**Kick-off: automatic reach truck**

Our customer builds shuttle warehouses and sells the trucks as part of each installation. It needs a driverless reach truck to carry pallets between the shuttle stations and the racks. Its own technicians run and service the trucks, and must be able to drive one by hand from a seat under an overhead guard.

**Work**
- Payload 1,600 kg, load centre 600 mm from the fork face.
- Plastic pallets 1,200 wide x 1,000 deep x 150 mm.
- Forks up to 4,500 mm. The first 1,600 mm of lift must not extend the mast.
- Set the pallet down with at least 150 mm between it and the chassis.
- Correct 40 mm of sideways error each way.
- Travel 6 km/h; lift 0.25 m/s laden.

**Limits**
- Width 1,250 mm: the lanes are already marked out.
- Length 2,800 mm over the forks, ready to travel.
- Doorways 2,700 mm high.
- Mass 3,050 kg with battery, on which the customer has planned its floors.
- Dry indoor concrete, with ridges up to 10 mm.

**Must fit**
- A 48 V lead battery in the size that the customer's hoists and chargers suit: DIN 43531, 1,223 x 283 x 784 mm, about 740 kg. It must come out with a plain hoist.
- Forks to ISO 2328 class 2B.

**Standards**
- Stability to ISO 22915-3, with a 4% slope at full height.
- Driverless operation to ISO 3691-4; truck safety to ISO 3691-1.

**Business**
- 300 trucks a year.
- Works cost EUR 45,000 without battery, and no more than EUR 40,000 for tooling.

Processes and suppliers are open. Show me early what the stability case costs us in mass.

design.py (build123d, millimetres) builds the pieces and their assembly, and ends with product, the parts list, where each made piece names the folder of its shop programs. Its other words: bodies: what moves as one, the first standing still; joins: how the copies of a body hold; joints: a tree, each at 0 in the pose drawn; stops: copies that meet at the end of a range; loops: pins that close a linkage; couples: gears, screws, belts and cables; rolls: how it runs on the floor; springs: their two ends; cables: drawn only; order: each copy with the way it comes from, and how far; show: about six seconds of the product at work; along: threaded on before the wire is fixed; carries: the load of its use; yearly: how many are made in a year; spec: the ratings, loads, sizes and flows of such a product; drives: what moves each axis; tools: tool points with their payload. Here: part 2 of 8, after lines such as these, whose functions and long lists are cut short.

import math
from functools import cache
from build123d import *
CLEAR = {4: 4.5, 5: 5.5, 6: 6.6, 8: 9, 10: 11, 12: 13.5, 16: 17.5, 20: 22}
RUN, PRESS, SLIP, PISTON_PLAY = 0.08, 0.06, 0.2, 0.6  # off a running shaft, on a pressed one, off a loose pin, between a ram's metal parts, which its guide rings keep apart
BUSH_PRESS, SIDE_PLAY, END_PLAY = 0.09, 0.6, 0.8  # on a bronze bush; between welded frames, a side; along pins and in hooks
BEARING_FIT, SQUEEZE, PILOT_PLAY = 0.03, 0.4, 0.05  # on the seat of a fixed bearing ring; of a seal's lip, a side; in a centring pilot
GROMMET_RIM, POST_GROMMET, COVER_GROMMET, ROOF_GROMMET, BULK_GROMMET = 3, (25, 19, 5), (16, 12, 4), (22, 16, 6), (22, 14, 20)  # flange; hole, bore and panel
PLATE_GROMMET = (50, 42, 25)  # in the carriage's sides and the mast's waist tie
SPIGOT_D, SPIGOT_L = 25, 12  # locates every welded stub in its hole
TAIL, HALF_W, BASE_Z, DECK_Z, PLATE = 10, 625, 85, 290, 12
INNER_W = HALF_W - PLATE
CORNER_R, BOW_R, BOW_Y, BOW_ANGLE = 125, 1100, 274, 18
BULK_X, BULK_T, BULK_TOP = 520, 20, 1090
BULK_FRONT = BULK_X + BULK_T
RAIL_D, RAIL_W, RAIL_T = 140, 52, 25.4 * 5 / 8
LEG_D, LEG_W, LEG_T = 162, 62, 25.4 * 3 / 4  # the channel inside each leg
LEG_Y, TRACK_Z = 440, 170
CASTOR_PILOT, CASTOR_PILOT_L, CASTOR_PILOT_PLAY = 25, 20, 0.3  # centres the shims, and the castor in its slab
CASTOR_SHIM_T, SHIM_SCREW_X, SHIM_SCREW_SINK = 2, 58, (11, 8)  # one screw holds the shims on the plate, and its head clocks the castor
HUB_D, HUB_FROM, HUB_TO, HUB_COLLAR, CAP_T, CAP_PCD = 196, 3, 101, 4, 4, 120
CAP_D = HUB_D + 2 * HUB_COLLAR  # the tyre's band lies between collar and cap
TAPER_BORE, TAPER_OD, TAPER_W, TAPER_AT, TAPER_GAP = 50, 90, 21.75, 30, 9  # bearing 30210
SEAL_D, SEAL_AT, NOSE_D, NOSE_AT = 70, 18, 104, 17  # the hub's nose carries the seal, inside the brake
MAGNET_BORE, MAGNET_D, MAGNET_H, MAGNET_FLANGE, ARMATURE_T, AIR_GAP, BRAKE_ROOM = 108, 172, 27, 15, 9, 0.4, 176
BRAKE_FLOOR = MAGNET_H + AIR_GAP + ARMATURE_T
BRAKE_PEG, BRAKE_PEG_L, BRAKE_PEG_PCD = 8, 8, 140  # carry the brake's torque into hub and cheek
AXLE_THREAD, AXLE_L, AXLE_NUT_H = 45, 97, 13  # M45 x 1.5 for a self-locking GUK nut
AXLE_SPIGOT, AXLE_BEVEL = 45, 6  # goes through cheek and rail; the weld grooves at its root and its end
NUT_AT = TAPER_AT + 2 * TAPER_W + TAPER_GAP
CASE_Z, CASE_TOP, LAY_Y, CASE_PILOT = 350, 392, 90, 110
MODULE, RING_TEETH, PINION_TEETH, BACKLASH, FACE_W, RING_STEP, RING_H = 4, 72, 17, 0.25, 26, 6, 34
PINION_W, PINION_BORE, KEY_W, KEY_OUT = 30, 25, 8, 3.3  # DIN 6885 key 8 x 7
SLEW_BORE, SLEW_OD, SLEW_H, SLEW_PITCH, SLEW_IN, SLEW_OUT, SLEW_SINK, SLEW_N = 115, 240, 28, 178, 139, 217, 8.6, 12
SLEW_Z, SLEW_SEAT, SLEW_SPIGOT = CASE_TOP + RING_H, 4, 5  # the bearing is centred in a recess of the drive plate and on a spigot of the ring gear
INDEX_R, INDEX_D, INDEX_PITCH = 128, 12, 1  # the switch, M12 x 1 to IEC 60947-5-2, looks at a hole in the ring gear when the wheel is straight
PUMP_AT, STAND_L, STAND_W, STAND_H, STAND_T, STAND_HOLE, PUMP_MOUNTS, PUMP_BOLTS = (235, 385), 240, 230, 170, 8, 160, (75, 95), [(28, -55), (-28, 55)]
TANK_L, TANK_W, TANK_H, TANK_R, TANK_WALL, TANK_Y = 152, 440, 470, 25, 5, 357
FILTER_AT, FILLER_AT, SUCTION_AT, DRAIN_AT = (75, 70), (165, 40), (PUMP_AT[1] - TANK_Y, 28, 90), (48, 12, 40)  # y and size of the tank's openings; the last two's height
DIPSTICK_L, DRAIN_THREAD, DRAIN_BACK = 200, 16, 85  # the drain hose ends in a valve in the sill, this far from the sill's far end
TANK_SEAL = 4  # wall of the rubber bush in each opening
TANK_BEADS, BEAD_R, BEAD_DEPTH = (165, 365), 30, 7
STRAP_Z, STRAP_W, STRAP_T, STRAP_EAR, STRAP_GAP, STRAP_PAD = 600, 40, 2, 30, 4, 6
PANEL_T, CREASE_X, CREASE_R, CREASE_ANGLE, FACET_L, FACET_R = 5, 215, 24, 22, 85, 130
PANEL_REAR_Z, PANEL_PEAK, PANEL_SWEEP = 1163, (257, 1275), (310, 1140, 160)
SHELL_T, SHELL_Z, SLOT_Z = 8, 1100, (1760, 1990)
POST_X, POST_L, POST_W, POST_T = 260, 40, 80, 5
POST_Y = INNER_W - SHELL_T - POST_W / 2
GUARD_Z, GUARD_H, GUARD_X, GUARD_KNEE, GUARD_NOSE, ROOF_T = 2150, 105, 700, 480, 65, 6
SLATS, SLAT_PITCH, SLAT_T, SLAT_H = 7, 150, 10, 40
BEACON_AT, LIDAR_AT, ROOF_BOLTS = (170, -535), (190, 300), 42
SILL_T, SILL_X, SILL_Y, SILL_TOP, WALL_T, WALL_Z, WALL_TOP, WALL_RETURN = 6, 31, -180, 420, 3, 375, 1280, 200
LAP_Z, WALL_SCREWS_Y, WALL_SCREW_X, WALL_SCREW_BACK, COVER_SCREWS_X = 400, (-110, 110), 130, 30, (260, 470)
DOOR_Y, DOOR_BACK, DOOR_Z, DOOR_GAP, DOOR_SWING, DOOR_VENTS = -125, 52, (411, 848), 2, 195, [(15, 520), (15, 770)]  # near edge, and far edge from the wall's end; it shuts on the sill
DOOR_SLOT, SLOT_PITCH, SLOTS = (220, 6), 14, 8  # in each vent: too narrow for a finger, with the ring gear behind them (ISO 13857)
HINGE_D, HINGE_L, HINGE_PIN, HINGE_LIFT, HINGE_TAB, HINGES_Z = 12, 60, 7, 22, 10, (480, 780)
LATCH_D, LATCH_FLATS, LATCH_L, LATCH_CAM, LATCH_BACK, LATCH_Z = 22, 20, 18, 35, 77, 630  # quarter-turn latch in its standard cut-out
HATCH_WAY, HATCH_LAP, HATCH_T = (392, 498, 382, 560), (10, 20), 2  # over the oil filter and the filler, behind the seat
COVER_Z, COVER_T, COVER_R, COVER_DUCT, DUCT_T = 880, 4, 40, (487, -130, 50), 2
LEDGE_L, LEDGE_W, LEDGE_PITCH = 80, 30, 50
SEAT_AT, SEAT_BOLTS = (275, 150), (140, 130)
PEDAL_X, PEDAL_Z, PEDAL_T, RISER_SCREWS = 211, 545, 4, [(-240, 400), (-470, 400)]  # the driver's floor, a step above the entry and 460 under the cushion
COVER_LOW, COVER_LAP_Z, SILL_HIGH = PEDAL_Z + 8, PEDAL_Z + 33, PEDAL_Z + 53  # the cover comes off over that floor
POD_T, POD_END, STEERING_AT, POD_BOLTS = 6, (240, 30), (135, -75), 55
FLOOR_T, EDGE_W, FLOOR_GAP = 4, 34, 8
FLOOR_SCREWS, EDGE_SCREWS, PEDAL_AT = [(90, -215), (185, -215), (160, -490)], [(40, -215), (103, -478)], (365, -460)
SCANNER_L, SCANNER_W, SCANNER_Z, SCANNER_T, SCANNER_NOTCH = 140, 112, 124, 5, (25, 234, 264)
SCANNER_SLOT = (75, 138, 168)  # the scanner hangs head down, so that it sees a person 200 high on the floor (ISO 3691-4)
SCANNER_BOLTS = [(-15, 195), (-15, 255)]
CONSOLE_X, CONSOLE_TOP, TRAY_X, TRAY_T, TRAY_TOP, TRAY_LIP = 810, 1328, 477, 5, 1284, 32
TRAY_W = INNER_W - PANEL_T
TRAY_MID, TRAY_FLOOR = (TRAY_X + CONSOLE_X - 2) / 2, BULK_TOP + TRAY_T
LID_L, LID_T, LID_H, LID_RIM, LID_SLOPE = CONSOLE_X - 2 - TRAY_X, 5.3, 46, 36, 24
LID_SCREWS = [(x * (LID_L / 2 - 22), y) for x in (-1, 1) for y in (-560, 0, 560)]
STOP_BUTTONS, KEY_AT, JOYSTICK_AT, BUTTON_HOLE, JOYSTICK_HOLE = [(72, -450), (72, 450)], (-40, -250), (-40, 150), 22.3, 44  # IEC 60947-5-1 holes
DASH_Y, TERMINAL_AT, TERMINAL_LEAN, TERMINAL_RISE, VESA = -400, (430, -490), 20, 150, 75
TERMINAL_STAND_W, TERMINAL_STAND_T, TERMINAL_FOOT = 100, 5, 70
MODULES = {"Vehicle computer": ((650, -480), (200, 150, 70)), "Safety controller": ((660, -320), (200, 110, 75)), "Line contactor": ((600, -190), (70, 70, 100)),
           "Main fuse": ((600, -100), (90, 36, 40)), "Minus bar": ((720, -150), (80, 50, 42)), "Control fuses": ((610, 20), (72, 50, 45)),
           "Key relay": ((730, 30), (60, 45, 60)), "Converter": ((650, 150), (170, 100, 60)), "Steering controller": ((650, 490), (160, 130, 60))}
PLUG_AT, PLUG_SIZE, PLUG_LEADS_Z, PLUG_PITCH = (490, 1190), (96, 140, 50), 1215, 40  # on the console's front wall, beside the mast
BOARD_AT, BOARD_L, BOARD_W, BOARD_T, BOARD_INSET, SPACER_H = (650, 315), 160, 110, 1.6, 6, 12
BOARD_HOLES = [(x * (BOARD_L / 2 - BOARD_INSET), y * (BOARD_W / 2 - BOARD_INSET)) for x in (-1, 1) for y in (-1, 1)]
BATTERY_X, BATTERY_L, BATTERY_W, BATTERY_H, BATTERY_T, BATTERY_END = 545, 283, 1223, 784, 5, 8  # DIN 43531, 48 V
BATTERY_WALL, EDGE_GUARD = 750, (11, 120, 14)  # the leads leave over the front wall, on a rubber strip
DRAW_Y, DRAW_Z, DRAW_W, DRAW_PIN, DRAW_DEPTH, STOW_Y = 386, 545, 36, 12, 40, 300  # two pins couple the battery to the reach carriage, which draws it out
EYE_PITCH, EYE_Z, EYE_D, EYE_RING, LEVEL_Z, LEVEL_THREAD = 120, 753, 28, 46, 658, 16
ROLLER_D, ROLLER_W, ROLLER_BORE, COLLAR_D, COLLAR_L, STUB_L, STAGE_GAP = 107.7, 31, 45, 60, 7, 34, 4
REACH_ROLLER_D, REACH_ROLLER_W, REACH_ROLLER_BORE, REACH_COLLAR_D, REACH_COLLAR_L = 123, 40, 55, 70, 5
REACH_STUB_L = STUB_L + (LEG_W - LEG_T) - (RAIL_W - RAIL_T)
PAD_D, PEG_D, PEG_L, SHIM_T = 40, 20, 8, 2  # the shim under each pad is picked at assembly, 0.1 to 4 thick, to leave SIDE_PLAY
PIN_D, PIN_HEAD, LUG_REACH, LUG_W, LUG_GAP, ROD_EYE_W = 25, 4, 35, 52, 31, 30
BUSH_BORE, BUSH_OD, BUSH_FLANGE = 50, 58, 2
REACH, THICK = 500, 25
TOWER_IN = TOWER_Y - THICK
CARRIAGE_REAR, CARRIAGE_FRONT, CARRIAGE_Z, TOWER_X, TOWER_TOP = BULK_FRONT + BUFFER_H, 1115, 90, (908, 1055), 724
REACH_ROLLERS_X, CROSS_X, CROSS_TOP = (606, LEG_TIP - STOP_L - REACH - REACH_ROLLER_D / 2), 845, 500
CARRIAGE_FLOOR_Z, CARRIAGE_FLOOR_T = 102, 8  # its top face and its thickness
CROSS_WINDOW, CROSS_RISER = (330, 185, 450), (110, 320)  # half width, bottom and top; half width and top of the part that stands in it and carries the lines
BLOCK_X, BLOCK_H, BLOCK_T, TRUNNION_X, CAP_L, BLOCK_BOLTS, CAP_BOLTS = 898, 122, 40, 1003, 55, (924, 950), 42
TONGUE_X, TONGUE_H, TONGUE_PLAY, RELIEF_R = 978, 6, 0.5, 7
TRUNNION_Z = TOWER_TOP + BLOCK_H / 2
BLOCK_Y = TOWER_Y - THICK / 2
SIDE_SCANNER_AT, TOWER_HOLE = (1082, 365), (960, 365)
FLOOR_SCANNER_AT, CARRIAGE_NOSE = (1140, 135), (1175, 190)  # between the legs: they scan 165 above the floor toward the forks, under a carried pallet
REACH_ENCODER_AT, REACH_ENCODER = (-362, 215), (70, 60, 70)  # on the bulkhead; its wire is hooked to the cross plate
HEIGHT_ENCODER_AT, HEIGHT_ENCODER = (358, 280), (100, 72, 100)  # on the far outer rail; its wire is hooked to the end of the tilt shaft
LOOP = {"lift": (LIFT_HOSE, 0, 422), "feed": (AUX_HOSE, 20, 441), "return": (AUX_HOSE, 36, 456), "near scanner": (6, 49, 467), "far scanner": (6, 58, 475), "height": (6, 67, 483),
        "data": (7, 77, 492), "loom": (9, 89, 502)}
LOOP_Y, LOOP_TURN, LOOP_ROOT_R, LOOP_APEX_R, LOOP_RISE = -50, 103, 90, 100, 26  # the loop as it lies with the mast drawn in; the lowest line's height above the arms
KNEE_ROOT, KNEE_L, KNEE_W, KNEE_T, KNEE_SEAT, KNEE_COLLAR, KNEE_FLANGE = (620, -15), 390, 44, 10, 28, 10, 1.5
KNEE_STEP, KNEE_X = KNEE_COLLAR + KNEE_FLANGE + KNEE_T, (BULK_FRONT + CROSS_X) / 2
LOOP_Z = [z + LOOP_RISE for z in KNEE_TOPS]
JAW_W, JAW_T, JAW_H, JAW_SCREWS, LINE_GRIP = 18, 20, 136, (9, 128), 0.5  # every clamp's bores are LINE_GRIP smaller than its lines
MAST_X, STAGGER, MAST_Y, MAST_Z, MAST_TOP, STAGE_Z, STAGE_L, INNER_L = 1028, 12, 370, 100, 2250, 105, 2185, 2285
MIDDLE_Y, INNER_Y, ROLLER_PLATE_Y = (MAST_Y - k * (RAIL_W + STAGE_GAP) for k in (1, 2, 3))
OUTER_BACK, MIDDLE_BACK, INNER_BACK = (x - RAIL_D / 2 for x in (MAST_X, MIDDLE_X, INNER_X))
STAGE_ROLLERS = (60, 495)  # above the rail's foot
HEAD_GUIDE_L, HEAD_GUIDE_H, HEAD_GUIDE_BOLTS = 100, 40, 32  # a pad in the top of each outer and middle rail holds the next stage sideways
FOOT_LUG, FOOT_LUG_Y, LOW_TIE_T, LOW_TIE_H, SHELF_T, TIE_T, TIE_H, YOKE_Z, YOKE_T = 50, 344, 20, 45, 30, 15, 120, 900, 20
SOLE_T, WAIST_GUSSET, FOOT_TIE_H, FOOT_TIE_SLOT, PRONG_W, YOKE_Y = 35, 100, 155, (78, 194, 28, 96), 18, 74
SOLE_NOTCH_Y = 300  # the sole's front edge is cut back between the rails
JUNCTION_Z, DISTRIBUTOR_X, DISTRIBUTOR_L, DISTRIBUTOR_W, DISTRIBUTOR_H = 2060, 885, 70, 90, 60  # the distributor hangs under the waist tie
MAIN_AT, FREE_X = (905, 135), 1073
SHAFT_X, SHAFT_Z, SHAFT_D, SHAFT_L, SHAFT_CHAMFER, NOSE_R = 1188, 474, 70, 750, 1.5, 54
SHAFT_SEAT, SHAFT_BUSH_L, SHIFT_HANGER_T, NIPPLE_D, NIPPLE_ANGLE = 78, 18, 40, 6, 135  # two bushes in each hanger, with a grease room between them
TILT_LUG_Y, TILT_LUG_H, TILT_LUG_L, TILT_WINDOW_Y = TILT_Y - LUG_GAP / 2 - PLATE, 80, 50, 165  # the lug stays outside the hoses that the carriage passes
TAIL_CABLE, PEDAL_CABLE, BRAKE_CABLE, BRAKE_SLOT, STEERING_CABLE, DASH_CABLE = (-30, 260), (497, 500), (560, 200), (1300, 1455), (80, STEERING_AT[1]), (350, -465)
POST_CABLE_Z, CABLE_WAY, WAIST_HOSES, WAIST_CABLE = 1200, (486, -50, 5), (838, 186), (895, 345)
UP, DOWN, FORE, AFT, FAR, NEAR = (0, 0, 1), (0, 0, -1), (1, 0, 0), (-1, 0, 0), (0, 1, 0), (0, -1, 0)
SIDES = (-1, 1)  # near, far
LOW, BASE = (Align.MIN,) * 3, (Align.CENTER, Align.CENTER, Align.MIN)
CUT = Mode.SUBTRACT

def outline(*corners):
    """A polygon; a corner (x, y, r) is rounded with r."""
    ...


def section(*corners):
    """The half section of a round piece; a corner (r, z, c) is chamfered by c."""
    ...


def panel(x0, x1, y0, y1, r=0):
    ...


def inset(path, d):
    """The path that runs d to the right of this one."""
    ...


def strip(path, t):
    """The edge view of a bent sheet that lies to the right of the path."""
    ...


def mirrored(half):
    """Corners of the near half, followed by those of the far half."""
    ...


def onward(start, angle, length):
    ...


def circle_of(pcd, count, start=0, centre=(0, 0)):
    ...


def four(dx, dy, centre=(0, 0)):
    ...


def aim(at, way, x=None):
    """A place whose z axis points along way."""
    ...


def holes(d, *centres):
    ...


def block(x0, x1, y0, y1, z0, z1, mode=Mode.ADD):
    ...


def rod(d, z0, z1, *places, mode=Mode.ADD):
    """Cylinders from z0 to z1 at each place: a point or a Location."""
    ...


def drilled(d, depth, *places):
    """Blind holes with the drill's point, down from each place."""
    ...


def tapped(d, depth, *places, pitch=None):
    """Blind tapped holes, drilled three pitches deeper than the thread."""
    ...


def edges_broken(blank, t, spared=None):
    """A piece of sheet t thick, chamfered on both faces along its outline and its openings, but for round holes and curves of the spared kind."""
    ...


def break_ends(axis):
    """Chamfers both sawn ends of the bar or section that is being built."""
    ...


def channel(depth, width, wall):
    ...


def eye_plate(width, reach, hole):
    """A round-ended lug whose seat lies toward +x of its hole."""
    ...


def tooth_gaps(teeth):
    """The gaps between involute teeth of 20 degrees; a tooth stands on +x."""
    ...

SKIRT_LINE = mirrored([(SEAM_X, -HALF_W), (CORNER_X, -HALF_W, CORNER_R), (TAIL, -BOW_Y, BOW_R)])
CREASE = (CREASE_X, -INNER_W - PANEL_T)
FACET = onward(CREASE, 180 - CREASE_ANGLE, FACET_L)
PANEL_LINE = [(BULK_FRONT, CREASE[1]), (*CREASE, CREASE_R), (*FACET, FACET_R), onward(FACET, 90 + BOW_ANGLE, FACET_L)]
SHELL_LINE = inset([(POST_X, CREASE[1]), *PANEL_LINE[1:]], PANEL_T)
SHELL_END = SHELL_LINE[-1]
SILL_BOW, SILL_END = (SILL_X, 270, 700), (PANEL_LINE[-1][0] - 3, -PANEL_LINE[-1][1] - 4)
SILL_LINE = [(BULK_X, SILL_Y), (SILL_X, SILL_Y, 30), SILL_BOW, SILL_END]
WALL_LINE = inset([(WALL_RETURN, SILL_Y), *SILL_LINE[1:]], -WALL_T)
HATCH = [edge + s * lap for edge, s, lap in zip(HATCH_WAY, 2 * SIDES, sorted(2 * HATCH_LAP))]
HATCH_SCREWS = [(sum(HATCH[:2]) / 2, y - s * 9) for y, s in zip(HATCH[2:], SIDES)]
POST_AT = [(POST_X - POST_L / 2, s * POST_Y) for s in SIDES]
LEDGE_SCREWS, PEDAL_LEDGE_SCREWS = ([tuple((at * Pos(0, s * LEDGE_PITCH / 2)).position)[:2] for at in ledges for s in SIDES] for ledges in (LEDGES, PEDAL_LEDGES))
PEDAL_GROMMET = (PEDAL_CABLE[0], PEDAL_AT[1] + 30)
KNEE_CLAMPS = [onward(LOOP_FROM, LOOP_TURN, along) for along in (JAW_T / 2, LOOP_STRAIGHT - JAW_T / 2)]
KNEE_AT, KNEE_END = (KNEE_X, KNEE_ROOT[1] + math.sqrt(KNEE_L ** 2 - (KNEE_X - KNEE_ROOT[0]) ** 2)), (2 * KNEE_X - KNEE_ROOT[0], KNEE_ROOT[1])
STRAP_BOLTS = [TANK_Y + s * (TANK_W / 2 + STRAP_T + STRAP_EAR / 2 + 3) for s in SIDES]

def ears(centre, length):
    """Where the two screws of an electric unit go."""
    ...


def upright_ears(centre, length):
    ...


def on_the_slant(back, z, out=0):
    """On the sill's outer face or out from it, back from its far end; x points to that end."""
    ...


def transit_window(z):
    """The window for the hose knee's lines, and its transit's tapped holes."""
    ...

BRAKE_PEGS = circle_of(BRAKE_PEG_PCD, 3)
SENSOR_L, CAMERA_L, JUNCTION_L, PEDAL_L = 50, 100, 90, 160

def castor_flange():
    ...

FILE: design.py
@cache
def make_castor_shim():
    """Each time the drive tyre has lost a shim's thickness, one comes out from over each castor. The tapped holes take the screws with all shims out."""
    with BuildPart() as shim:
        with BuildSketch():
            add(castor_flange())
            holes(CASTOR_PILOT, (0, 0))
            holes(CLEAR[6], (SHIM_SCREW_X, 0))
        extrude(amount=CASTOR_SHIM_T)
    return shim.part


@cache
def make_stub_axle():
    """Welded in the groove at its root and in the one at its end, inside the rail. Both seams are dressed flush, for the brake's magnet and the reach carriage's pads."""
    spigot, end, seat, thread = (AXLE_SPIGOT - SLIP) / 2, 0.3 - PLATE - LEG_T, TAPER_BORE / 2, AXLE_THREAD / 2
    with BuildPart() as axle:
        revolve(section((0, end), (spigot, end, AXLE_BEVEL), (spigot, 0), (SEAL_D / 2, 0, AXLE_BEVEL), (SEAL_D / 2, TAPER_AT, 1.5), (seat, TAPER_AT), (seat, NUT_AT - 4, 1),
                        (thread - 1.5, NUT_AT - 4), (thread - 1.5, NUT_AT - 1), (thread, NUT_AT - 1), (thread, AXLE_L, 1), (0, AXLE_L)), Axis.Z)
    return axle.part


@cache
def load_hub_blank():
    r, seat, first = HUB_D / 2, (TAPER_OD - PRESS) / 2, TAPER_AT + TAPER_W
    with BuildPart() as blank:
        revolve(section((BRAKE_ROOM / 2, HUB_FROM, 1), (r + HUB_COLLAR, HUB_FROM, 0.5), (r + HUB_COLLAR, HUB_FROM + HUB_COLLAR), (r, HUB_FROM + HUB_COLLAR), (r, HUB_TO, 1), (seat, HUB_TO, 1),
                        (seat, first + TAPER_GAP), (seat - 5, first + TAPER_GAP), (seat - 5, first), (seat, first), (seat, NOSE_AT, 1), (BRAKE_ROOM / 2, NOSE_AT)), Axis.Z)
    return blank.part


@cache
def make_load_hub():
    """The tyre's band is pressed on up to the collar; the brake lies in a ring pocket round the nose."""
    with BuildPart() as hub:
        add(load_hub_blank())
        with BuildSketch():
            Circle(BRAKE_ROOM / 2)
            holes(NOSE_D, (0, 0))
        extrude(amount=BRAKE_FLOOR, mode=CUT)
        tapped(6, 12, *[Pos(*p, HUB_TO) for p in circle_of(CAP_PCD, 4, 45)])
        drilled(BRAKE_PEG + 0.5, BRAKE_PEG_L + 1, *[aim((*p, BRAKE_FLOOR), DOWN) for p in BRAKE_PEGS])
    return hub.part


@cache
def make_hub_cap():
    with BuildPart() as cap:
        with BuildSketch():
            Circle(CAP_D / 2)
            holes(CLEAR[6], *circle_of(CAP_PCD, 4, 45))
        extrude(amount=CAP_T)
    return cap.part


# ======== Body, posts and guard
def side_panel(side):
    """The red flank: flat, a crease, then a rolled corner. Its top rises to a peak at the post and sweeps down to the battery."""
    line = FilletPolyline((PANEL_PEAK[0], CREASE[1]), *[c[:2] for c in PANEL_LINE[1:]], radius=[CREASE_R, FACET_R])
    with BuildPart() as slope:  # cut square to the sheet all round the corner
        for t in (k / 32 for k in range(33)):
            way = line % t
            with BuildSketch(Plane(line @ t + Vector(0, 0, PANEL_PEAK[1] + t * (PANEL_REAR_Z - PANEL_PEAK[1])), x_dir=(-way.Y, way.X, 0), z_dir=way)):
                Rectangle(3 * PANEL_T, 200, align=(Align.CENTER, Align.MIN))
        loft()
    with BuildPart() as flank:
        with BuildSketch(Plane.XY.offset(DECK_Z)):
            add(strip(PANEL_LINE, PANEL_T))
        extrude(amount=PANEL_PEAK[1] - DECK_Z + 20)
        add(slope.part, mode=CUT)
        with BuildSketch(Plane.XZ):
            add(outline(PANEL_PEAK, PANEL_SWEEP, (BULK_FRONT, BULK_TOP), (BULK_FRONT, CONSOLE_TOP), (PANEL_PEAK[0], CONSOLE_TOP)))
        extrude(amount=HALF_W, mode=CUT)
        if side > 0:
            mirror(about=Plane.XZ, mode=Mode.REPLACE)
    return flank.part


@cache
def make_near_panel():
    return edges_broken(side_panel(-1), PANEL_T, GeomType.BSPLINE)  # the slope round the corner carries the weld to the post shell


@cache
def make_far_panel():
    return edges_broken(side_panel(1), PANEL_T, GeomType.BSPLINE)


def post_shell(side):
    """Carries the panel's corner on up to the guard; the slot makes its rear edge a grab rail."""
    turn = 90 - BOW_ANGLE - CREASE_ANGLE
    centre = onward(FACET, 90 - CREASE_ANGLE - turn / 2, FACET_R / math.cos(math.radians(turn / 2)))
    edges = [270 - CREASE_ANGLE - 6, 270 - CREASE_ANGLE - turn + 6]
    with BuildPart() as slot:
        with BuildSketch(Plane.XY.offset(SLOT_Z[0] - SHELL_Z)):
            Polygon(*[onward(centre, a, r) for a, r in zip(edges + edges[::-1], (100, 100, 150, 150))], align=None)
        extrude(amount=SLOT_Z[1] - SLOT_Z[0])
        fillet([e for e in slot.edges() if abs(e.length - 50) < 0.01], 15)
    with BuildPart() as shell:
        extrude(strip(SHELL_LINE, SHELL_T), GUARD_Z - SHELL_Z)
        add(slot.part, mode=CUT)
        if side > 0:
            mirror(about=Plane.XZ, mode=Mode.REPLACE)
    return shell.part


@cache
def make_near_post_shell():
    return edges_broken(post_shell(-1), SHELL_T)


@cache
def make_far_post_shell():
    return edges_broken(post_shell(1), SHELL_T)


@cache
def make_post():
    with BuildPart() as post:
        with BuildSketch():
            RectangleRounded(POST_L, POST_W, 2 * POST_T)
            RectangleRounded(POST_L - 2 * POST_T, POST_W - 2 * POST_T, POST_T, mode=CUT)
        extrude(amount=GUARD_Z - DECK_Z)
        rod(POST_GROMMET[0], -POST_T, 0, aim((POST_L / 2, 0, POST_CABLE_Z - DECK_Z), FORE), mode=CUT)
    return post.part


def guard_side_blank():
    length = GUARD_X - POST_X
    with BuildPart() as beam:
        extrude(outline((0, 0), (0, -GUARD_H), (GUARD_KNEE - POST_X, -GUARD_H, 200), (length, -GUARD_NOSE), (length, 0)), PLATE)
    return beam.part


@cache
def make_guard_side():
    return edges_broken(guard_side_blank(), PLATE)


@cache
def make_guard_rear():
    half = -SHELL_END[1]
    with BuildPart() as beam:
        extrude(outline(*mirrored([(0, -half), (PLATE, PLATE * math.tan(math.radians(BOW_ANGLE)) - half)])), GUARD_H)
    return beam.part


@cache
def make_guard_front():
    with BuildPart() as beam:
        Box(PLATE, 2 * (INNER_W - PLATE), GUARD_NOSE, align=BASE)
    return beam.part


@cache
def make_guard_slat():
    with BuildPart() as slat:
        Box(GUARD_X - SHELL_END[0] - 2 * PLATE, SLAT_T, SLAT_H, align=(Align.MIN, Align.CENTER, Align.MAX))
    return slat.part


def roof_plate_blank():
    with BuildPart() as roof:
        with BuildSketch():
            add(outline(*mirrored(SHELL_LINE)))
            holes(5, *[(x, y + s * ROOF_BOLTS) for x, y in (BEACON_AT, LIDAR_AT) for s in SIDES])
            holes(ROOF_GROMMET[0], *POST_AT)
        extrude(amount=ROOF_T)
    return roof.part


@cache
def make_roof_plate():
    return edges_broken(roof_plate_blank(), ROOF_T)


WALL_SCREWS = [*[aim((SILL_X, y, LAP_Z), AFT) for y in WALL_SCREWS_Y], aim((WALL_SCREW_X, SILL_Y, LAP_Z), NEAR), on_the_slant(WALL_SCREW_BACK, LAP_Z)]
DRAIN_PLUG, LATCH = on_the_slant(DRAIN_BACK, DECK_Z + DRAIN_AT[2]), on_the_slant(LATCH_BACK, LATCH_Z, WALL_T)


def sill_blank():
    with BuildPart() as sill:
        with BuildSketch(Plane.XY.offset(DECK_Z)):
            add(strip(SILL_LINE, SILL_T))
        extrude(amount=SILL_TOP - DECK_Z)
        block(WALL_RETURN + 4, BULK_X, SILL_Y, SILL_Y + SILL_T, SILL_TOP, SILL_HIGH)  # beside the driver's floor
        rod(6, -SILL_T, 0, *WALL_SCREWS, mode=CUT)
        rod(DRAIN_THREAD, -SILL_T, 0, DRAIN_PLUG, mode=CUT)
        rod(6, -SILL_T, 0, *[aim((x, SILL_Y, COVER_LAP_Z), NEAR) for x in COVER_SCREWS_X], mode=CUT)
        rod(ROOF_GROMMET[0], -SILL_T, 0, aim((PEDAL_CABLE[0], SILL_Y, PEDAL_CABLE[1]), NEAR), mode=CUT)
    return sill.part


@cache
def make_sill():
    return edges_broken(sill_blank(), SILL_T)


def doorway(gap):
    """The room that the door takes, with a gap all round. Its tabs reach under the hinges' sleeves."""
    far = [tuple(on_the_slant(DOOR_BACK - gap, 0, out).position)[:2] for out in (-20, 20)]
    with BuildPart() as room:
        with BuildSketch(Plane.XY.offset(DOOR_Z[0] - gap)):
            Polygon((0, DOOR_Y - gap), (far[0][0], DOOR_Y - gap), *far, (0, far[1][1]), align=None)
        extrude(amount=DOOR_Z[1] - DOOR_Z[0] + 2 * gap)
        for z in HINGES_Z:
            block(0, 2 * SILL_X, DOOR_Y - HINGE_TAB - gap, DOOR_Y, z + 1 - gap, z + HINGE_L / 2 + gap)
    return room.part


def rear_sheet():
    extrude(Plane.XY.offset(WALL_Z) * strip(WALL_LINE, WALL_T), WALL_TOP - WALL_Z, dir=UP)


def rear_wall_blank():
    with BuildPart() as wall:
        rear_sheet()
        add(doorway(DOOR_GAP), mode=CUT)
        rod(CLEAR[6], 0, WALL_T, *WALL_SCREWS, mode=CUT)
    return wall.part


@cache
def make_rear_wall():
    """Stays in place with the steering wheel, the motor cover and the seat while the motor bay is served."""
    return edges_broken(rear_wall_blank(), WALL_T)


def rear_door_blank():
    with BuildPart() as door:
        rear_sheet()
        add(doorway(0), mode=Mode.INTERSECT)
        with BuildSketch(Plane.YZ.offset(SILL_X)):  # air for the motors
            with Locations(*DOOR_VENTS), GridLocations(1, SLOT_PITCH, 1, SLOTS):
                SlotOverall(*DOOR_SLOT)
        extrude(amount=-WALL_T, mode=CUT)
        with BuildSketch(Plane(LATCH)):
            Circle(LATCH_D / 2 + 0.25)
            Rectangle(2 * LATCH_D, LATCH_FLATS + 0.3, mode=Mode.INTERSECT)
        extrude(amount=-WALL_T, mode=CUT)
    return door.part


@cache
def make_rear_door():
    """Opens on the three motors, the encoders and the brake's hand release, and lifts off its hinges when open."""
    return edges_broken(rear_door_blank(), WALL_T)


def steering_shelf_blank():
    with BuildPart() as shelf:
        with BuildSketch():
            add(outline((POD_END[0], WALL_LINE[0][1], 40), WALL_LINE[1], (WALL_LINE[1][0], POD_END[1], 10), (*POD_END, 60)))
            holes(5, *[(STEERING_AT[0] + s * POD_BOLTS, STEERING_AT[1]) for s in SIDES])
            holes(20.5, STEERING_AT)
        extrude(amount=POD_T)
    return shelf.part


@cache
def make_steering_shelf():
    return edges_broken(steering_shelf_blank(), POD_T)

@cache
def make_ledge():
    with BuildPart() as ledge:
        Box(LEDGE_W, LEDGE_L, PLATE, align=BASE)
        rod(8, 0, PLATE, *[(0, s * LEDGE_PITCH / 2) for s in SIDES], mode=CUT)
    return ledge.part


def motor_cover_blank():
    wall, right, post_rear, post_in = SILL_Y - COVER_T, BULK_X - 2, POST_X - POST_L - 4, POST_Y - POST_W / 2 - 4
    with BuildPart() as cover:
        with BuildSketch(Plane.YZ.offset(SILL_X)):
            add(strip([(wall, COVER_LOW), (wall, COVER_Z, COVER_R), (INNER_W - 2, COVER_Z)], COVER_T))
        extrude(amount=right - SILL_X)
        with BuildSketch():
            add(outline((WALL_RETURN + 2, wall - 1), (WALL_RETURN + 2, wall + COVER_R + 8, 4), (SILL_X + 2, wall + COVER_R + 8), (SILL_X + 2, 170), (SILL_X + 18, 300), (SILL_END[0] + 6, SILL_END[1] - 4),
                        (post_rear, post_in), (POST_X + 4, post_in, 4), (POST_X + 4, INNER_W), (right + 1, INNER_W), (right + 1, COVER_DUCT[2]), (COVER_DUCT[0], COVER_DUCT[2], 4), (*COVER_DUCT[:2], 4),
                        (right + 1, COVER_DUCT[1]), (right + 1, wall - 1)))
        extrude(amount=COVER_Z, mode=Mode.INTERSECT)
        rod(CLEAR[8], COVER_Z - COVER_T, COVER_Z, *LEDGE_SCREWS, *four(*SEAT_BOLTS, SEAT_AT), mode=CUT)
        rod(COVER_GROMMET[0], COVER_Z - COVER_T, COVER_Z, STEERING_CABLE, SEAT_AT, mode=CUT)
        rod(CLEAR[6], -COVER_T, 0, *[aim((x, wall, COVER_LAP_Z), NEAR) for x in COVER_SCREWS_X], mode=CUT)
        extrude(Plane.XY.offset(COVER_Z) * panel(*HATCH_WAY, 15), COVER_T, dir=DOWN, mode=CUT)
        rod(5, COVER_Z - COVER_T, COVER_Z, *HATCH_SCREWS, mode=CUT)
    return cover.part


@cache
def make_motor_cover():
    """Shuts the motor bay toward the footwell and carries the seat."""
    return edges_broken(motor_cover_blank(), COVER_T)


def oil_hatch_blank():
    with BuildPart() as hatch:
        with BuildSketch():
            add(panel(*HATCH, 15))
            holes(CLEAR[5], *HATCH_SCREWS)
        extrude(amount=HATCH_T)
    return hatch.part


@cache
def make_oil_hatch():
    return edges_broken(oil_hatch_blank(), HATCH_T)


@cache
def make_cable_duct():
    x, near, far = COVER_DUCT
    with BuildPart() as duct:
        extrude(strip([(BULK_X - x, near - DUCT_T), (-DUCT_T, near - DUCT_T, 2 * DUCT_T), (-DUCT_T, far + DUCT_T, 2 * DUCT_T), (BULK_X - x, far + DUCT_T)], DUCT_T), BULK_TOP - COVER_Z - 2)
    return duct.part


def floor_plate_blank():
    with BuildPart() as floor:
        with BuildSketch():
            add(outline(*inset(SKIRT_LINE, EDGE_W + FLOOR_GAP)))
            add(outline((0, SILL_Y - 2), (PEDAL_X - 2, SILL_Y - 2), (PEDAL_X - 2, POST_W / 2 - POST_Y + 3), (140, POST_W / 2 - POST_Y + 3), (130, SHELL_END[1] + 8), (0, SHELL_END[1] + 8)), mode=Mode.INTERSECT)
            holes(CLEAR[6], *FLOOR_SCREWS)
        extrude(amount=FLOOR_T)
    return floor.part


@cache
def make_floor_plate():
    return edges_broken(floor_plate_blank(), FLOOR_T)


def pedal_floor_blank():
    with BuildPart() as floor:
        with BuildSketch(Plane.XZ.offset(2 - SILL_Y)):
            add(strip([(PEDAL_X, DECK_Z + 6), (PEDAL_X, PEDAL_Z, 2.5 * PEDAL_T), (BULK_X - 2, PEDAL_Z)], PEDAL_T))
        extrude(amount=INNER_W + SILL_Y - 4)
        extrude(panel(0, POST_X + 4, -2 * HALF_W, POST_W / 2 - POST_Y + 4, 4), PEDAL_Z, mode=CUT)  # round the post
        rod(CLEAR[6], -PEDAL_T, 0, *[aim((PEDAL_X, *p), AFT) for p in RISER_SCREWS], mode=CUT)
        for d, places in ((CLEAR[8], PEDAL_LEDGE_SCREWS), (5, ears(PEDAL_AT, PEDAL_L)), (COVER_GROMMET[0], [PEDAL_GROMMET])):
            rod(d, PEDAL_Z - PEDAL_T, PEDAL_Z, *places, mode=CUT)
    return floor.part


@cache
def make_pedal_floor():
    return edges_broken(pedal_floor_blank(), PEDAL_T)


def step_edge_blank():
    with BuildPart() as edge:
        with BuildSketch():
            add(strip(SKIRT_LINE, EDGE_W))
            add(panel(0, CREASE_X, SHELL_END[1] + 8, SILL_Y - 2), mode=Mode.INTERSECT)
            holes(CLEAR[6], *EDGE_SCREWS)
        extrude(amount=FLOOR_T)
    return edge.part


@cache
def make_step_edge():
    return edges_broken(step_edge_blank(), FLOOR_T)


def scanner_cheek_blank():
    (depth, low, high), rear, top = SCANNER_SLOT, TAIL - SCANNER_L, DECK_Z - SCANNER_T
    with BuildPart() as cheek:
        with BuildSketch():
            add(outline((rear, SCANNER_Z, 8), (TAIL, SCANNER_Z), (TAIL, top), (rear, top)))
            add(panel(rear - 20, rear + depth, low, high, 10), mode=CUT)  # the scanning plane
            add(panel(rear - 20, rear + SCANNER_NOTCH[0], *SCANNER_NOTCH[1:], 10), mode=CUT)
            holes(CLEAR[6], *SCANNER_BOLTS)
        extrude(amount=SCANNER_T)
    return cheek.part


@cache
def make_scanner_cheek():
    return edges_broken(scanner_cheek_blank(), SCANNER_T)


def scanner_roof_blank():
    with BuildPart() as roof:
        extrude(outline(*mirrored([(0, -SCANNER_W / 2 - SCANNER_T), (-SCANNER_L, -SCANNER_W / 2 - SCANNER_T, 2)])), SCANNER_T, dir=DOWN)
    return roof.part


@cache
def make_scanner_roof():
    return edges_broken(scanner_roof_blank(), SCANNER_T)


# ======== Console and battery
def console_cheek_blank():
    with BuildPart() as cheek:
        extrude(outline((POST_X, BULK_TOP), (CONSOLE_X, BULK_TOP, 12), (CONSOLE_X, CONSOLE_TOP, 25), (POST_X, CONSOLE_TOP)), PANEL_T)
    return cheek.part


@cache
def make_console_cheek():
    return edges_broken(console_cheek_blank(), PANEL_T)


def console_tray_blank():
    rear, front, height, r = TRAY_X, CONSOLE_X - 2, TRAY_TOP - BULK_TOP, 2 * TRAY_T + 1
    with BuildPart() as tray:
        with BuildSketch(Plane.XZ):
            add(strip([(front - TRAY_LIP, height), (front, height, r), (front, 0, r), (rear, 0, r), (rear, height, r), (rear + TRAY_LIP, height)], TRAY_T))
        extrude(amount=TRAY_W, both=True)
        with BuildSketch():
            with Locations(*[p for at, size in MODULES.values() for p in ears(at, size[0])]):
                Circle(5 / 2)
            with Locations(*[(BOARD_AT[0] + x, BOARD_AT[1] + y) for x, y in BOARD_HOLES]):
                Circle(4 / 2)
            add(panel(rear + r + TRAY_T + 1, BULK_X, COVER_DUCT[1], COVER_DUCT[2], 6))  # down the duct
        extrude(amount=TRAY_T, mode=CUT)
        with BuildSketch(Plane.YZ.offset(front)):  # behind the battery plug
            with Locations(*[(PLUG_AT[0] + s * PLUG_PITCH / 2, PLUG_LEADS_Z - BULK_TOP) for s in SIDES]):
                Circle(POST_GROMMET[0] / 2)
            with Locations(*ears((PLUG_AT[0], PLUG_AT[1] - BULK_TOP), PLUG_SIZE[0])):
                Circle(5 / 2)
        extrude(amount=-TRAY_T, mode=CUT)
        rod(5, height - TRAY_T, height, *[(TRAY_MID + x, y) for x, y in LID_SCREWS], mode=CUT)
        rod(POST_GROMMET[0], -TRAY_T, 0, *[aim((rear, s * POST_Y, POST_CABLE_Z - BULK_TOP), AFT) for s in SIDES], mode=CUT)
    return tray.part


@cache
def make_console_tray():
    return edges_broken(console_tray_blank(), TRAY_T)


def lid_pad(wall):
    """The raised middle of the console's lid, less a wall."""
    side = wall * math.hypot(1, LID_SLOPE / LID_H)
    with BuildPart() as pad:
        for z, shrink in ((0, 0), (LID_H - wall, LID_SLOPE * (1 - wall / LID_H))):
            with BuildSketch(Plane.XY.offset(z)):
                RectangleRounded(LID_L - 2 * (LID_RIM + shrink + side), 2 * (TRAY_W - LID_RIM - shrink - side), 60 - shrink - side)
        loft()
        fillet(pad.edges().group_by(Axis.Z)[-1], 14 - wall)
    return pad.part


@cache
def make_console_lid():
    with BuildPart() as lid:
        extrude(panel(-LID_L / 2, LID_L / 2, 1 - TRAY_W, TRAY_W - 1), LID_T)
        add(lid_pad(0))
        add(lid_pad(LID_T), mode=CUT)
        rod(CLEAR[5], 0, LID_T, *LID_SCREWS, mode=CUT)
        rod(BUTTON_HOLE, 0, LID_H, *STOP_BUTTONS, KEY_AT, mode=CUT)
        rod(JOYSTICK_HOLE, 0, LID_H, JOYSTICK_AT, mode=CUT)
    return lid.part


TERMINAL_FEET = [(TERMINAL_AT[0] + s * 30, TERMINAL_AT[1] + TERMINAL_FOOT - 20) for s in SIDES]
TERMINAL_FACE = Pos(*TERMINAL_AT, CONSOLE_TOP) * Rot(TERMINAL_LEAN, 0, 0) * aim((0, TERMINAL_STAND_T, TERMINAL_RISE), FAR)


def dash_plate_blank():
    with BuildPart() as dash:
        with BuildSketch():
            add(outline((POST_X, -TRAY_W), (TRAY_X - 2, -TRAY_W), (TRAY_X - 2, DASH_Y, 15), (POST_X + 80, DASH_Y, 60), (POST_X, POST_W / 2 - POST_Y)))
            holes(5, *TERMINAL_FEET)
            holes(POST_GROMMET[0], DASH_CABLE)
        extrude(amount=PANEL_T)
    return dash.part


@cache
def make_dash_plate():
    return edges_broken(dash_plate_blank(), PANEL_T)


def terminal_stand_blank():
    with BuildPart() as stand:
        with BuildSketch(Plane.YZ):
            add(strip([(TERMINAL_FOOT, 0), (0, 0, 10), onward((0, 0), 90 + TERMINAL_LEAN, TERMINAL_RISE + 50)], TERMINAL_STAND_T))
        extrude(amount=TERMINAL_STAND_W / 2, both=True)
        rod(CLEAR[5], 0, TERMINAL_STAND_T, *[(x - TERMINAL_AT[0], y - TERMINAL_AT[1]) for x, y in TERMINAL_FEET], mode=CUT)
        rod(CLEAR[4], -TERMINAL_STAND_T, 0, *[Rot(TERMINAL_LEAN, 0, 0) * aim((x, TERMINAL_STAND_T, z), FAR) for x, z in four(VESA / 2, VESA / 2, (0, TERMINAL_RISE))], mode=CUT)  # VESA 75
    return stand.part


@cache
def make_terminal_stand():
    return edges_broken(terminal_stand_blank(), TERMINAL_STAND_T)


@cache
def make_tray_half():
    """One wall and half the floor of the battery's tray."""
    half, r = BATTERY_L / 2, 2 * BATTERY_T + 1
    with BuildPart() as tray:
        with BuildSketch(Plane.XZ):
            add(strip([(half, BATTERY_WALL), (half, 0, r), (0, 0)], BATTERY_T))
        extrude(amount=BATTERY_W / 2 - BATTERY_END, both=True)
    return tray.part


def battery_end_blank():
    half = BATTERY_L / 2
    with BuildPart() as end:
        with BuildSketch():
            add(panel(-half, half, 0, BATTERY_H, 3))
            holes(EYE_D + 6, *[(s * EYE_PITCH / 2, EYE_Z) for s in SIDES])
            holes(LEVEL_THREAD, (0, LEVEL_Z))
        extrude(amount=BATTERY_END)
    return end.part


@cache
def make_battery_end():
    return edges_broken(battery_end_blank(), BATTERY_END)


@cache
def make_draw_lug():
    """On the battery's front wall; its eye lies over a hole in the cross plate when the mast is drawn in."""
    with BuildPart() as lug:
        with BuildSketch():
            Circle(DRAW_W / 2)
            add(panel(BATTERY_X + BATTERY_L - CROSS_X - THICK / 2, 0, -DRAW_W / 2, DRAW_W / 2))
            holes(DRAW_PIN + 3, (0, 0))
        extrude(amount=PLATE)
    return lug.part


@cache
def make_lifting_eye():
    neck = (EYE_D + 6 - SLIP) / 2
    with BuildPart() as eye:
        revolve(section((EYE_D / 2, -BATTERY_END, 0.5), (neck, -BATTERY_END, 0.5), (neck, 0), (EYE_RING / 2, 0), (EYE_RING / 2, 3, 1), (EYE_D / 2, 3, 1)), Axis.Z)
    return eye.part


# ======== Steering gears and hydraulic supply
@cache
def ring_gear_blank():
    tip, hub, top, spigot = MODULE * (RING_TEETH + 2) / 2, SLEW_PITCH / 2 - 6, RING_STEP + FACE_W, (SLEW_BORE - PILOT_PLAY) / 2
    with BuildPart() as blank:
        revolve(section((CASE_PILOT / 2, 0, 1), (hub + 5, 0), (hub + 5, RING_STEP), (tip, RING_STEP), (tip, top), (hub, top), (hub, RING_H),
                        (spigot, RING_H), (spigot, RING_H + SLEW_SPIGOT, 0.8), (CASE_PILOT / 2, RING_H + SLEW_SPIGOT, 0.5)), Axis.Z)
    return blank.part


@cache
def make_ring_gear():
    with BuildPart() as gear:
        add(ring_gear_blank())
        extrude([f for gap in tooth_gaps(RING_TEETH) for f in gap.faces()], RING_H, dir=UP, mode=CUT)
        rod(CLEAR[8], 0, RING_H, *circle_of(SLEW_IN, SLEW_N), mode=CUT)
        drilled(12.5, 4, Pos(INDEX_R, 0, RING_STEP + FACE_W))
    return gear.part


@cache
def pinion_blank():
    tip = MODULE * (PINION_TEETH + 2) / 2
    with BuildPart() as blank:
        revolve(section((PINION_BORE / 2, 0, 0.5), (tip, 0, 1), (tip, PINION_W, 1), (PINION_BORE / 2, PINION_W, 0.5)), Axis.Z)
    return blank.part


@cache
def make_steering_pinion():
    with BuildPart() as pinion:
        add(pinion_blank())
        extrude([f for gap in tooth_gaps(PINION_TEETH) for f in gap.faces()], PINION_W, dir=UP, mode=CUT)
        block(0, PINION_BORE / 2 + KEY_OUT, -KEY_W / 2, KEY_W / 2, 0, PINION_W, CUT)
    return pinion.part


@cache
def make_pump_stand():
    half, r = STAND_L / 2, 18
    with BuildPart() as stand:
        with BuildSketch(Plane.XZ):
            add(strip([(-half, 0), (-half, STAND_H, r), (half, STAND_H, r), (half, 0)], STAND_T))
        extrude(amount=STAND_W / 2, both=True)
        rod(STAND_HOLE, STAND_H - STAND_T, STAND_H, mode=CUT)
        rod(8, STAND_H - STAND_T, STAND_H, *four(*PUMP_MOUNTS), mode=CUT)
        with BuildSketch(Plane.YZ):
            add(panel(-60, 60, 22, 115, 20))
        extrude(amount=half, both=True, mode=CUT)
    return stand.part


def tank_body(wall):
    with BuildPart() as body:
        with Locations((0, 0, wall)):
            Box(TANK_L - 2 * wall, TANK_W - 2 * wall, TANK_H - 2 * wall, align=BASE)
        fillet(body.edges(), TANK_R - wall)
        rod(2 * (BEAD_R + wall), -TANK_W, TANK_W, *[aim((s * (TANK_L / 2 + BEAD_R - BEAD_DEPTH), 0, z), FAR) for s in SIDES for z in TANK_BEADS], mode=CUT)
    return body.part


@cache
def make_oil_tank():
    with BuildPart() as tank:
        add(tank_body(0))
        add(tank_body(TANK_WALL), mode=CUT)
        for y, d in (FILTER_AT, FILLER_AT):
            rod(d + 2 * TANK_SEAL, TANK_H - TANK_WALL, TANK_H, (0, y), mode=CUT)
        for y, d, z in (SUCTION_AT, DRAIN_AT):
            rod(d + 2 * TANK_SEAL, -TANK_WALL, 0, aim((-TANK_L / 2, y, z), AFT), mode=CUT)
    return tank.part


@cache
def make_tank_strap():
    half, rear = TANK_W / 2 + STRAP_T + 1.5, -TANK_L - STRAP_T - STRAP_GAP
    with BuildPart() as strap:
        extrude(strip(mirrored([(-STRAP_T, -half - STRAP_EAR), (-STRAP_T, -half, STRAP_T), (rear, -half, TANK_R + STRAP_T)]), STRAP_T), STRAP_W / 2, both=True)
        rod(CLEAR[8], -STRAP_T, 0, *[aim((0, y - TANK_Y, 0), FORE) for y in STRAP_BOLTS], mode=CUT)
    return strap.part


# ======== Rollers, pins and lugs
def roller_stub(bore, collar_d, collar_l, length):
    spigot, seat = (SPIGOT_D - SLIP) / 2, (bore + BEARING_FIT) / 2
    with BuildPart() as stub:
        revolve(section((0, -SPIGOT_L), (spigot, -SPIGOT_L, 1), (spigot, 0), (collar_d / 2, 0), (collar_d / 2, collar_l), (seat, collar_l), (seat, length, 1),
                        (PEG_D / 2, length, 0.5), (PEG_D / 2, length - PEG_L - 2), (0, length - PEG_L - 2)), Axis.Z)
    return stub.part


@cache
def make_roller_stub():
    return roller_stub(ROLLER_BORE, COLLAR_D, COLLAR_L, STUB_L)


@cache
def make_reach_stub():
    return roller_stub(REACH_ROLLER_BORE, REACH_COLLAR_D, REACH_COLLAR_L, REACH_STUB_L)


@cache
def make_thrust_pad():
    """Slides on the rail's web, whose track is left bare and greased, and takes the side load."""
    head, peg, end = STAGE_GAP + RAIL_W - RAIL_T - STUB_L - SHIM_T - SIDE_PLAY, (PEG_D + PRESS) / 2, -PEG_L - SHIM_T
    with BuildPart() as pad:
        revolve(section((0, end), (peg, end, 0.5), (peg, 0), (PAD_D / 2, 0), (PAD_D / 2, head, 1), (0, head)), Axis.Z)
    return pad.part


@cache
def make_head_guide():
    """Screwed into the top of a rail once the next stage is in it. The pad can be driven out from behind."""
    with BuildPart() as guide:
        Box(HEAD_GUIDE_L, HEAD_GUIDE_H, STUB_L, align=BASE)
        rod(PEG_D, 0, STUB_L, mode=CUT)
        rod(10, 0, STUB_L, *[(s * HEAD_GUIDE_BOLTS, 0) for s in SIDES], mode=CUT)
    return guide.part


@cache
def make_clevis_lug():
    with BuildPart() as lug:
        extrude(eye_plate(LUG_W, LUG_REACH, PIN_D), PLATE / 2, both=True)
    return lug.part


def pin(grip):
    """A headed pin with a groove for a DIN 471 ring 25 x 1.2."""
    r, groove, at = (PIN_D - SLIP) / 2, 23.9 / 2, grip + END_PLAY
    with BuildPart() as part:
        revolve(section((0, -PIN_HEAD), (r + 4, -PIN_HEAD, 0.5), (r + 4, 0), (r, 0), (r, at), (groove, at), (groove, at + 1.3), (r, at + 1.3), (r, at + 4.5, 1), (0, at + 4.5)), Axis.Z)
    return part.part


SHORT_GRIP, LONG_GRIP = LUG_GAP + 2 * PLATE, ROLLER_PLATE_Y - TILT_LUG_Y


@cache
def make_clevis_pin():
    return pin(SHORT_GRIP)


@cache
def make_tilt_pin():
    return pin(LONG_GRIP)


def bush(bore, outside, length):
    """The bore is turned large by what it closes in its seat."""
    r, seat = (bore + RUN) / 2, (outside + BUSH_PRESS) / 2
    with BuildPart() as part:
        revolve(section((r, -BUSH_FLANGE, 0.5), (seat + 4, -BUSH_FLANGE), (seat + 4, 0), (seat, 0), (seat, length, 1), (r, length, 0.5)), Axis.Z)
    return part.part


@cache
def make_shaft_bush():
    """At full load and shift the shaft slopes by 0.12 over a hanger's two bushes, less than their play."""
    return bush(SHAFT_D + RUN, SHAFT_SEAT, SHAFT_BUSH_L)


@cache
def make_trunnion_bush():
    return bush(BUSH_BORE, BUSH_OD, BLOCK_T)


# ======== Reach carriage
SIDE_SCANNER_HOLES = [(x + s * 18, z - 25) for x, z in (SIDE_SCANNER_AT, FLOOR_SCANNER_AT) for s in SIDES]


def carriage_side_blank():
    rear, front = TOWER_X
    with BuildPart() as side:
        with BuildSketch():
            add(outline((CARRIAGE_REAR, CARRIAGE_Z), (CARRIAGE_NOSE[0], CARRIAGE_Z, 15), (*CARRIAGE_NOSE, 15), (CARRIAGE_FRONT, CARRIAGE_NOSE[1] + 30, 20),
                        (CARRIAGE_FRONT, 455, 15), (front, 455, 15), (front, TOWER_TOP), (rear, TOWER_TOP), (rear, 570, 40),
                        (CROSS_X, CROSS_TOP + 10), (CROSS_X, 275, 10), (CARRIAGE_REAR, 240, 15)))
            add(panel(TONGUE_X, TRUNNION_X - TONGUE_PLAY, TOWER_TOP, TOWER_TOP + TONGUE_H))
            holes(2 * RELIEF_R, (TONGUE_X - RELIEF_R, TOWER_TOP))
            holes(SPIGOT_D, *[(x, TRACK_Z) for x in REACH_ROLLERS_X])
            holes(PLATE_GROMMET[0], TOWER_HOLE)
            holes(6, *SIDE_SCANNER_HOLES)
        extrude(amount=THICK)
        tapped(12, 24, *[aim((x, TOWER_TOP, THICK / 2), FAR) for x in BLOCK_BOLTS])
    return side.part


@cache
def make_carriage_side():
    """The mast block's seat and the tongue's rear face are milled."""
    return edges_broken(carriage_side_blank(), THICK)


def cross_window():
    (half, low, high), (riser, riser_top) = CROSS_WINDOW, CROSS_RISER
    with BuildSketch() as window:
        add(panel(-half, half, low, high))
        add(panel(-riser, riser, low, riser_top), mode=CUT)
        fillet(window.vertices(), 30)
    return window.sketch


def cross_plate_blank():
    with BuildPart() as plate:
        with BuildSketch():
            add(panel(-TOWER_IN, TOWER_IN, CARRIAGE_Z, CROSS_TOP))
            with Locations(*[(s * DRAW_Y, CROSS_TOP) for s in SIDES]):
                Rectangle(2 * (TOWER_IN - DRAW_Y), DRAW_Z - CROSS_TOP, align=(Align.CENTER, Align.MIN))
            add(cross_window(), mode=CUT)
            transit_window(LOOP_Z[1])
            holes(6, REACH_ENCODER_AT)
            holes(CLEAR[20], *[(s * FOOT_LUG_Y, MAST_Z + FOOT_LUG / 2) for s in SIDES])
        extrude(amount=THICK)
        drilled(DRAW_PIN + SLIP, DRAW_DEPTH, *[aim((s * y, z, THICK / 2), FAR) for s in SIDES for y, z in ((DRAW_Y, DRAW_Z), (STOW_Y, CROSS_TOP))])  # the draw pins at work, and stowed
    return plate.part


@cache
def make_cross_plate():
    return edges_broken(cross_plate_blank(), THICK)


def carriage_floor_blank():
    with BuildPart() as floor:
        Box(CROSS_X - CARRIAGE_REAR, 2 * TOWER_IN, CARRIAGE_FLOOR_T, align=(Align.MIN, Align.CENTER, Align.MIN))
        rod(KNEE_SEAT, 0, CARRIAGE_FLOOR_T, (KNEE_END[0] - CARRIAGE_REAR, KNEE_END[1]), mode=CUT)
    return floor.part


@cache
def make_carriage_floor():
    return edges_broken(carriage_floor_blank(), CARRIAGE_FLOOR_T)


def split_block(length):
    """One half of a mast block: it lies toward -x of the trunnion's axis."""
    block(-length, 0, -BLOCK_H / 2, BLOCK_H / 2, -BLOCK_T / 2, BLOCK_T / 2)
    rod(BUSH_OD, -BLOCK_T, BLOCK_T, mode=CUT)


@cache
def make_mast_block():
    """It is pushed against the tongue before its screws are tightened."""
    with BuildPart() as part:
        split_block(TRUNNION_X - BLOCK_X)
        block(TONGUE_X - TRUNNION_X, 0, -BLOCK_H / 2, TONGUE_H + TONGUE_PLAY - BLOCK_H / 2, -BLOCK_T, BLOCK_T, CUT)
        rod(CLEAR[12], -BLOCK_H, 0, *[aim((x - TRUNNION_X, BLOCK_H / 2, 0), FAR) for x in BLOCK_BOLTS], mode=CUT)
        tapped(12, 24, *[aim((0, s * CAP_BOLTS, 0), FORE) for s in SIDES])
    return part.part


@cache
def make_mast_cap():
    with BuildPart() as part:
        split_block(CAP_L)
        rod(CLEAR[12], -CAP_L, 0, *[aim((0, s * CAP_BOLTS, 0), FORE) for s in SIDES], mode=CUT)
    return part.part


# ======== Hose knee
@cache
def make_knee_bracket():
    with BuildPart() as bracket:
        extrude(eye_plate(2 * KNEE_SEAT, KNEE_ROOT[0] - BULK_FRONT, KNEE_SEAT), PLATE, dir=DOWN)
    return bracket.part


KNEE_CLIP = KNEE_STEP + SLIP


@cache
def make_knee_stub():
    """With a groove for a DIN 471 ring 25 x 1.2."""
    spigot, r, groove = (KNEE_SEAT - SLIP) / 2, (PIN_D - RUN) / 2, 23.9 / 2
    with BuildPart() as stub:
        revolve(section((0, 1 - KNEE_T), (spigot, 1 - KNEE_T, 1), (spigot, 0), (20, 0), (20, KNEE_COLLAR), (r, KNEE_COLLAR), (r, KNEE_CLIP), (groove, KNEE_CLIP),
                        (groove, KNEE_CLIP + 1.3), (r, KNEE_CLIP + 1.3), (r, KNEE_CLIP + 4.5, 1), (0, KNEE_CLIP + 4.5)), Axis.Z)
    return stub.part

@cache
def make_knee_arm():
    """Runs from its root under both clamps' posts to the knee. The front arm is the same piece turned over."""
    spine = [Vector(p) - Vector(KNEE_ROOT) for p in (KNEE_ROOT, *[onward(p, LOOP_TURN - 90, JAW_W + PLATE / 2) for p in KNEE_CLAMPS], KNEE_AT)]
    with BuildPart() as arm:
        with BuildSketch():
            for a, b in zip(spine, spine[1:]):
                SlotCenterPoint((a + b) / 2, b, KNEE_W)
            holes(KNEE_SEAT, spine[0], spine[-1])
        extrude(amount=KNEE_T / 2, both=True)
    return arm.part


@cache
def make_knee_post():
    with BuildPart() as post:
        block(JAW_W, JAW_W + PLATE, 0, JAW_H, -JAW_T / 2, JAW_T / 2)
        rod(5, JAW_W, JAW_W + PLATE, *[aim((0, z, 0), FORE) for z in JAW_SCREWS], mode=CUT)
    return post.part


@cache
def make_knee_jaw():
    """Two of them close round all the lines."""
    with BuildPart() as jaw:
        with BuildSketch():
            add(panel(0, JAW_W, 2, JAW_H))
            for d, z, _ in LOOP.values():
                holes(d - LINE_GRIP, (0, LOOP_RISE + z))
        extrude(amount=JAW_T / 2, both=True)
        rod(CLEAR[5], 0, JAW_W, *[aim((0, z, 0), FORE) for z in JAW_SCREWS], mode=CUT)
    return jaw.part


# ======== Mast
def rail(length, x, heights, guided=True):
    """With holes for its stubs and, if it guides another stage, for the head guide's screws."""
    with BuildPart() as part:
        extrude(channel(RAIL_D, RAIL_W, RAIL_T), length)
        break_ends(Axis.Z)
        rod(SPIGOT_D, -RAIL_T, 0, *[aim((x, 0, z), NEAR) for z in heights], mode=CUT)
        if guided:
            rod(CLEAR[10], -RAIL_T, 0, *[aim((s * HEAD_GUIDE_BOLTS, 0, length - HEAD_GUIDE_H / 2), NEAR) for s in SIDES], mode=CUT)
    return part.part


@cache
def make_near_outer_rail():
    return rail(MAST_TOP - MAST_Z, TRUNNION_X - MAST_X, [TRUNNION_Z - MAST_Z])


@cache
def make_far_outer_rail():
    with BuildPart() as part:
        add(rail(MAST_TOP - MAST_Z, MAST_X - TRUNNION_X, [TRUNNION_Z - MAST_Z]))
        tapped(5, 8, *[aim((RAIL_D / 2, y, z - MAST_Z), FORE) for y, z in upright_ears((RAIL_W / 2, JUNCTION_Z), JUNCTION_L)])
        tapped(5, 8, *[aim((-RAIL_D / 2, MAST_Y - y, z - MAST_Z), AFT) for y, z in upright_ears(HEIGHT_ENCODER_AT, HEIGHT_ENCODER[0])])
    return part.part


@cache
def make_near_stage_rail():
    return rail(STAGE_L, -STAGGER, STAGE_ROLLERS)


@cache
def make_far_stage_rail():
    return rail(STAGE_L, STAGGER, STAGE_ROLLERS)


@cache
def make_near_inner_rail():
    return rail(INNER_L, -STAGGER, STAGE_ROLLERS, guided=False)


@cache
def make_far_inner_rail():
    return rail(INNER_L, STAGGER, STAGE_ROLLERS, guided=False)


TRUNNION_COLLAR = BLOCK_Y - BLOCK_T / 2 - BUSH_FLANGE - MAST_Y


@cache
def make_trunnion():
    spigot, journal, end = (SPIGOT_D - SLIP) / 2, (BUSH_BORE - RUN) / 2, TRUNNION_COLLAR + BUSH_FLANGE + BLOCK_T
    with BuildPart() as trunnion:
        revolve(section((0, -SPIGOT_L), (spigot, -SPIGOT_L, 1), (spigot, 0), (35, 0), (35, TRUNNION_COLLAR, 1), (journal, TRUNNION_COLLAR), (journal, end, 1), (0, end)), Axis.Z)
    return trunnion.part


def mast_sole_blank():
    front = MAST_X + RAIL_D / 2
    with BuildPart() as sole:
        with BuildSketch():
            add(outline(*mirrored([(CROSS_X + THICK + 2, -MAST_Y), (front, -MAST_Y), (front, -SOLE_NOTCH_Y, 10), (FREE_X - 40, -SOLE_NOTCH_Y, 20)])))
            holes(CLEAR[12], *[(MAIN_AT[0], s * MAIN_AT[1]) for s in SIDES])
        extrude(amount=SOLE_T)
    return sole.part


@cache
def make_mast_sole():
    return edges_broken(mast_sole_blank(), SOLE_T)


@cache
def make_mast_foot_lug():
    with BuildPart() as lug:
        Box(FOOT_LUG, FOOT_LUG, OUTER_BACK - CROSS_X - THICK, align=(Align.CENTER, Align.CENTER, Align.MAX))
        tapped(20, 36, Pos())
    return lug.part
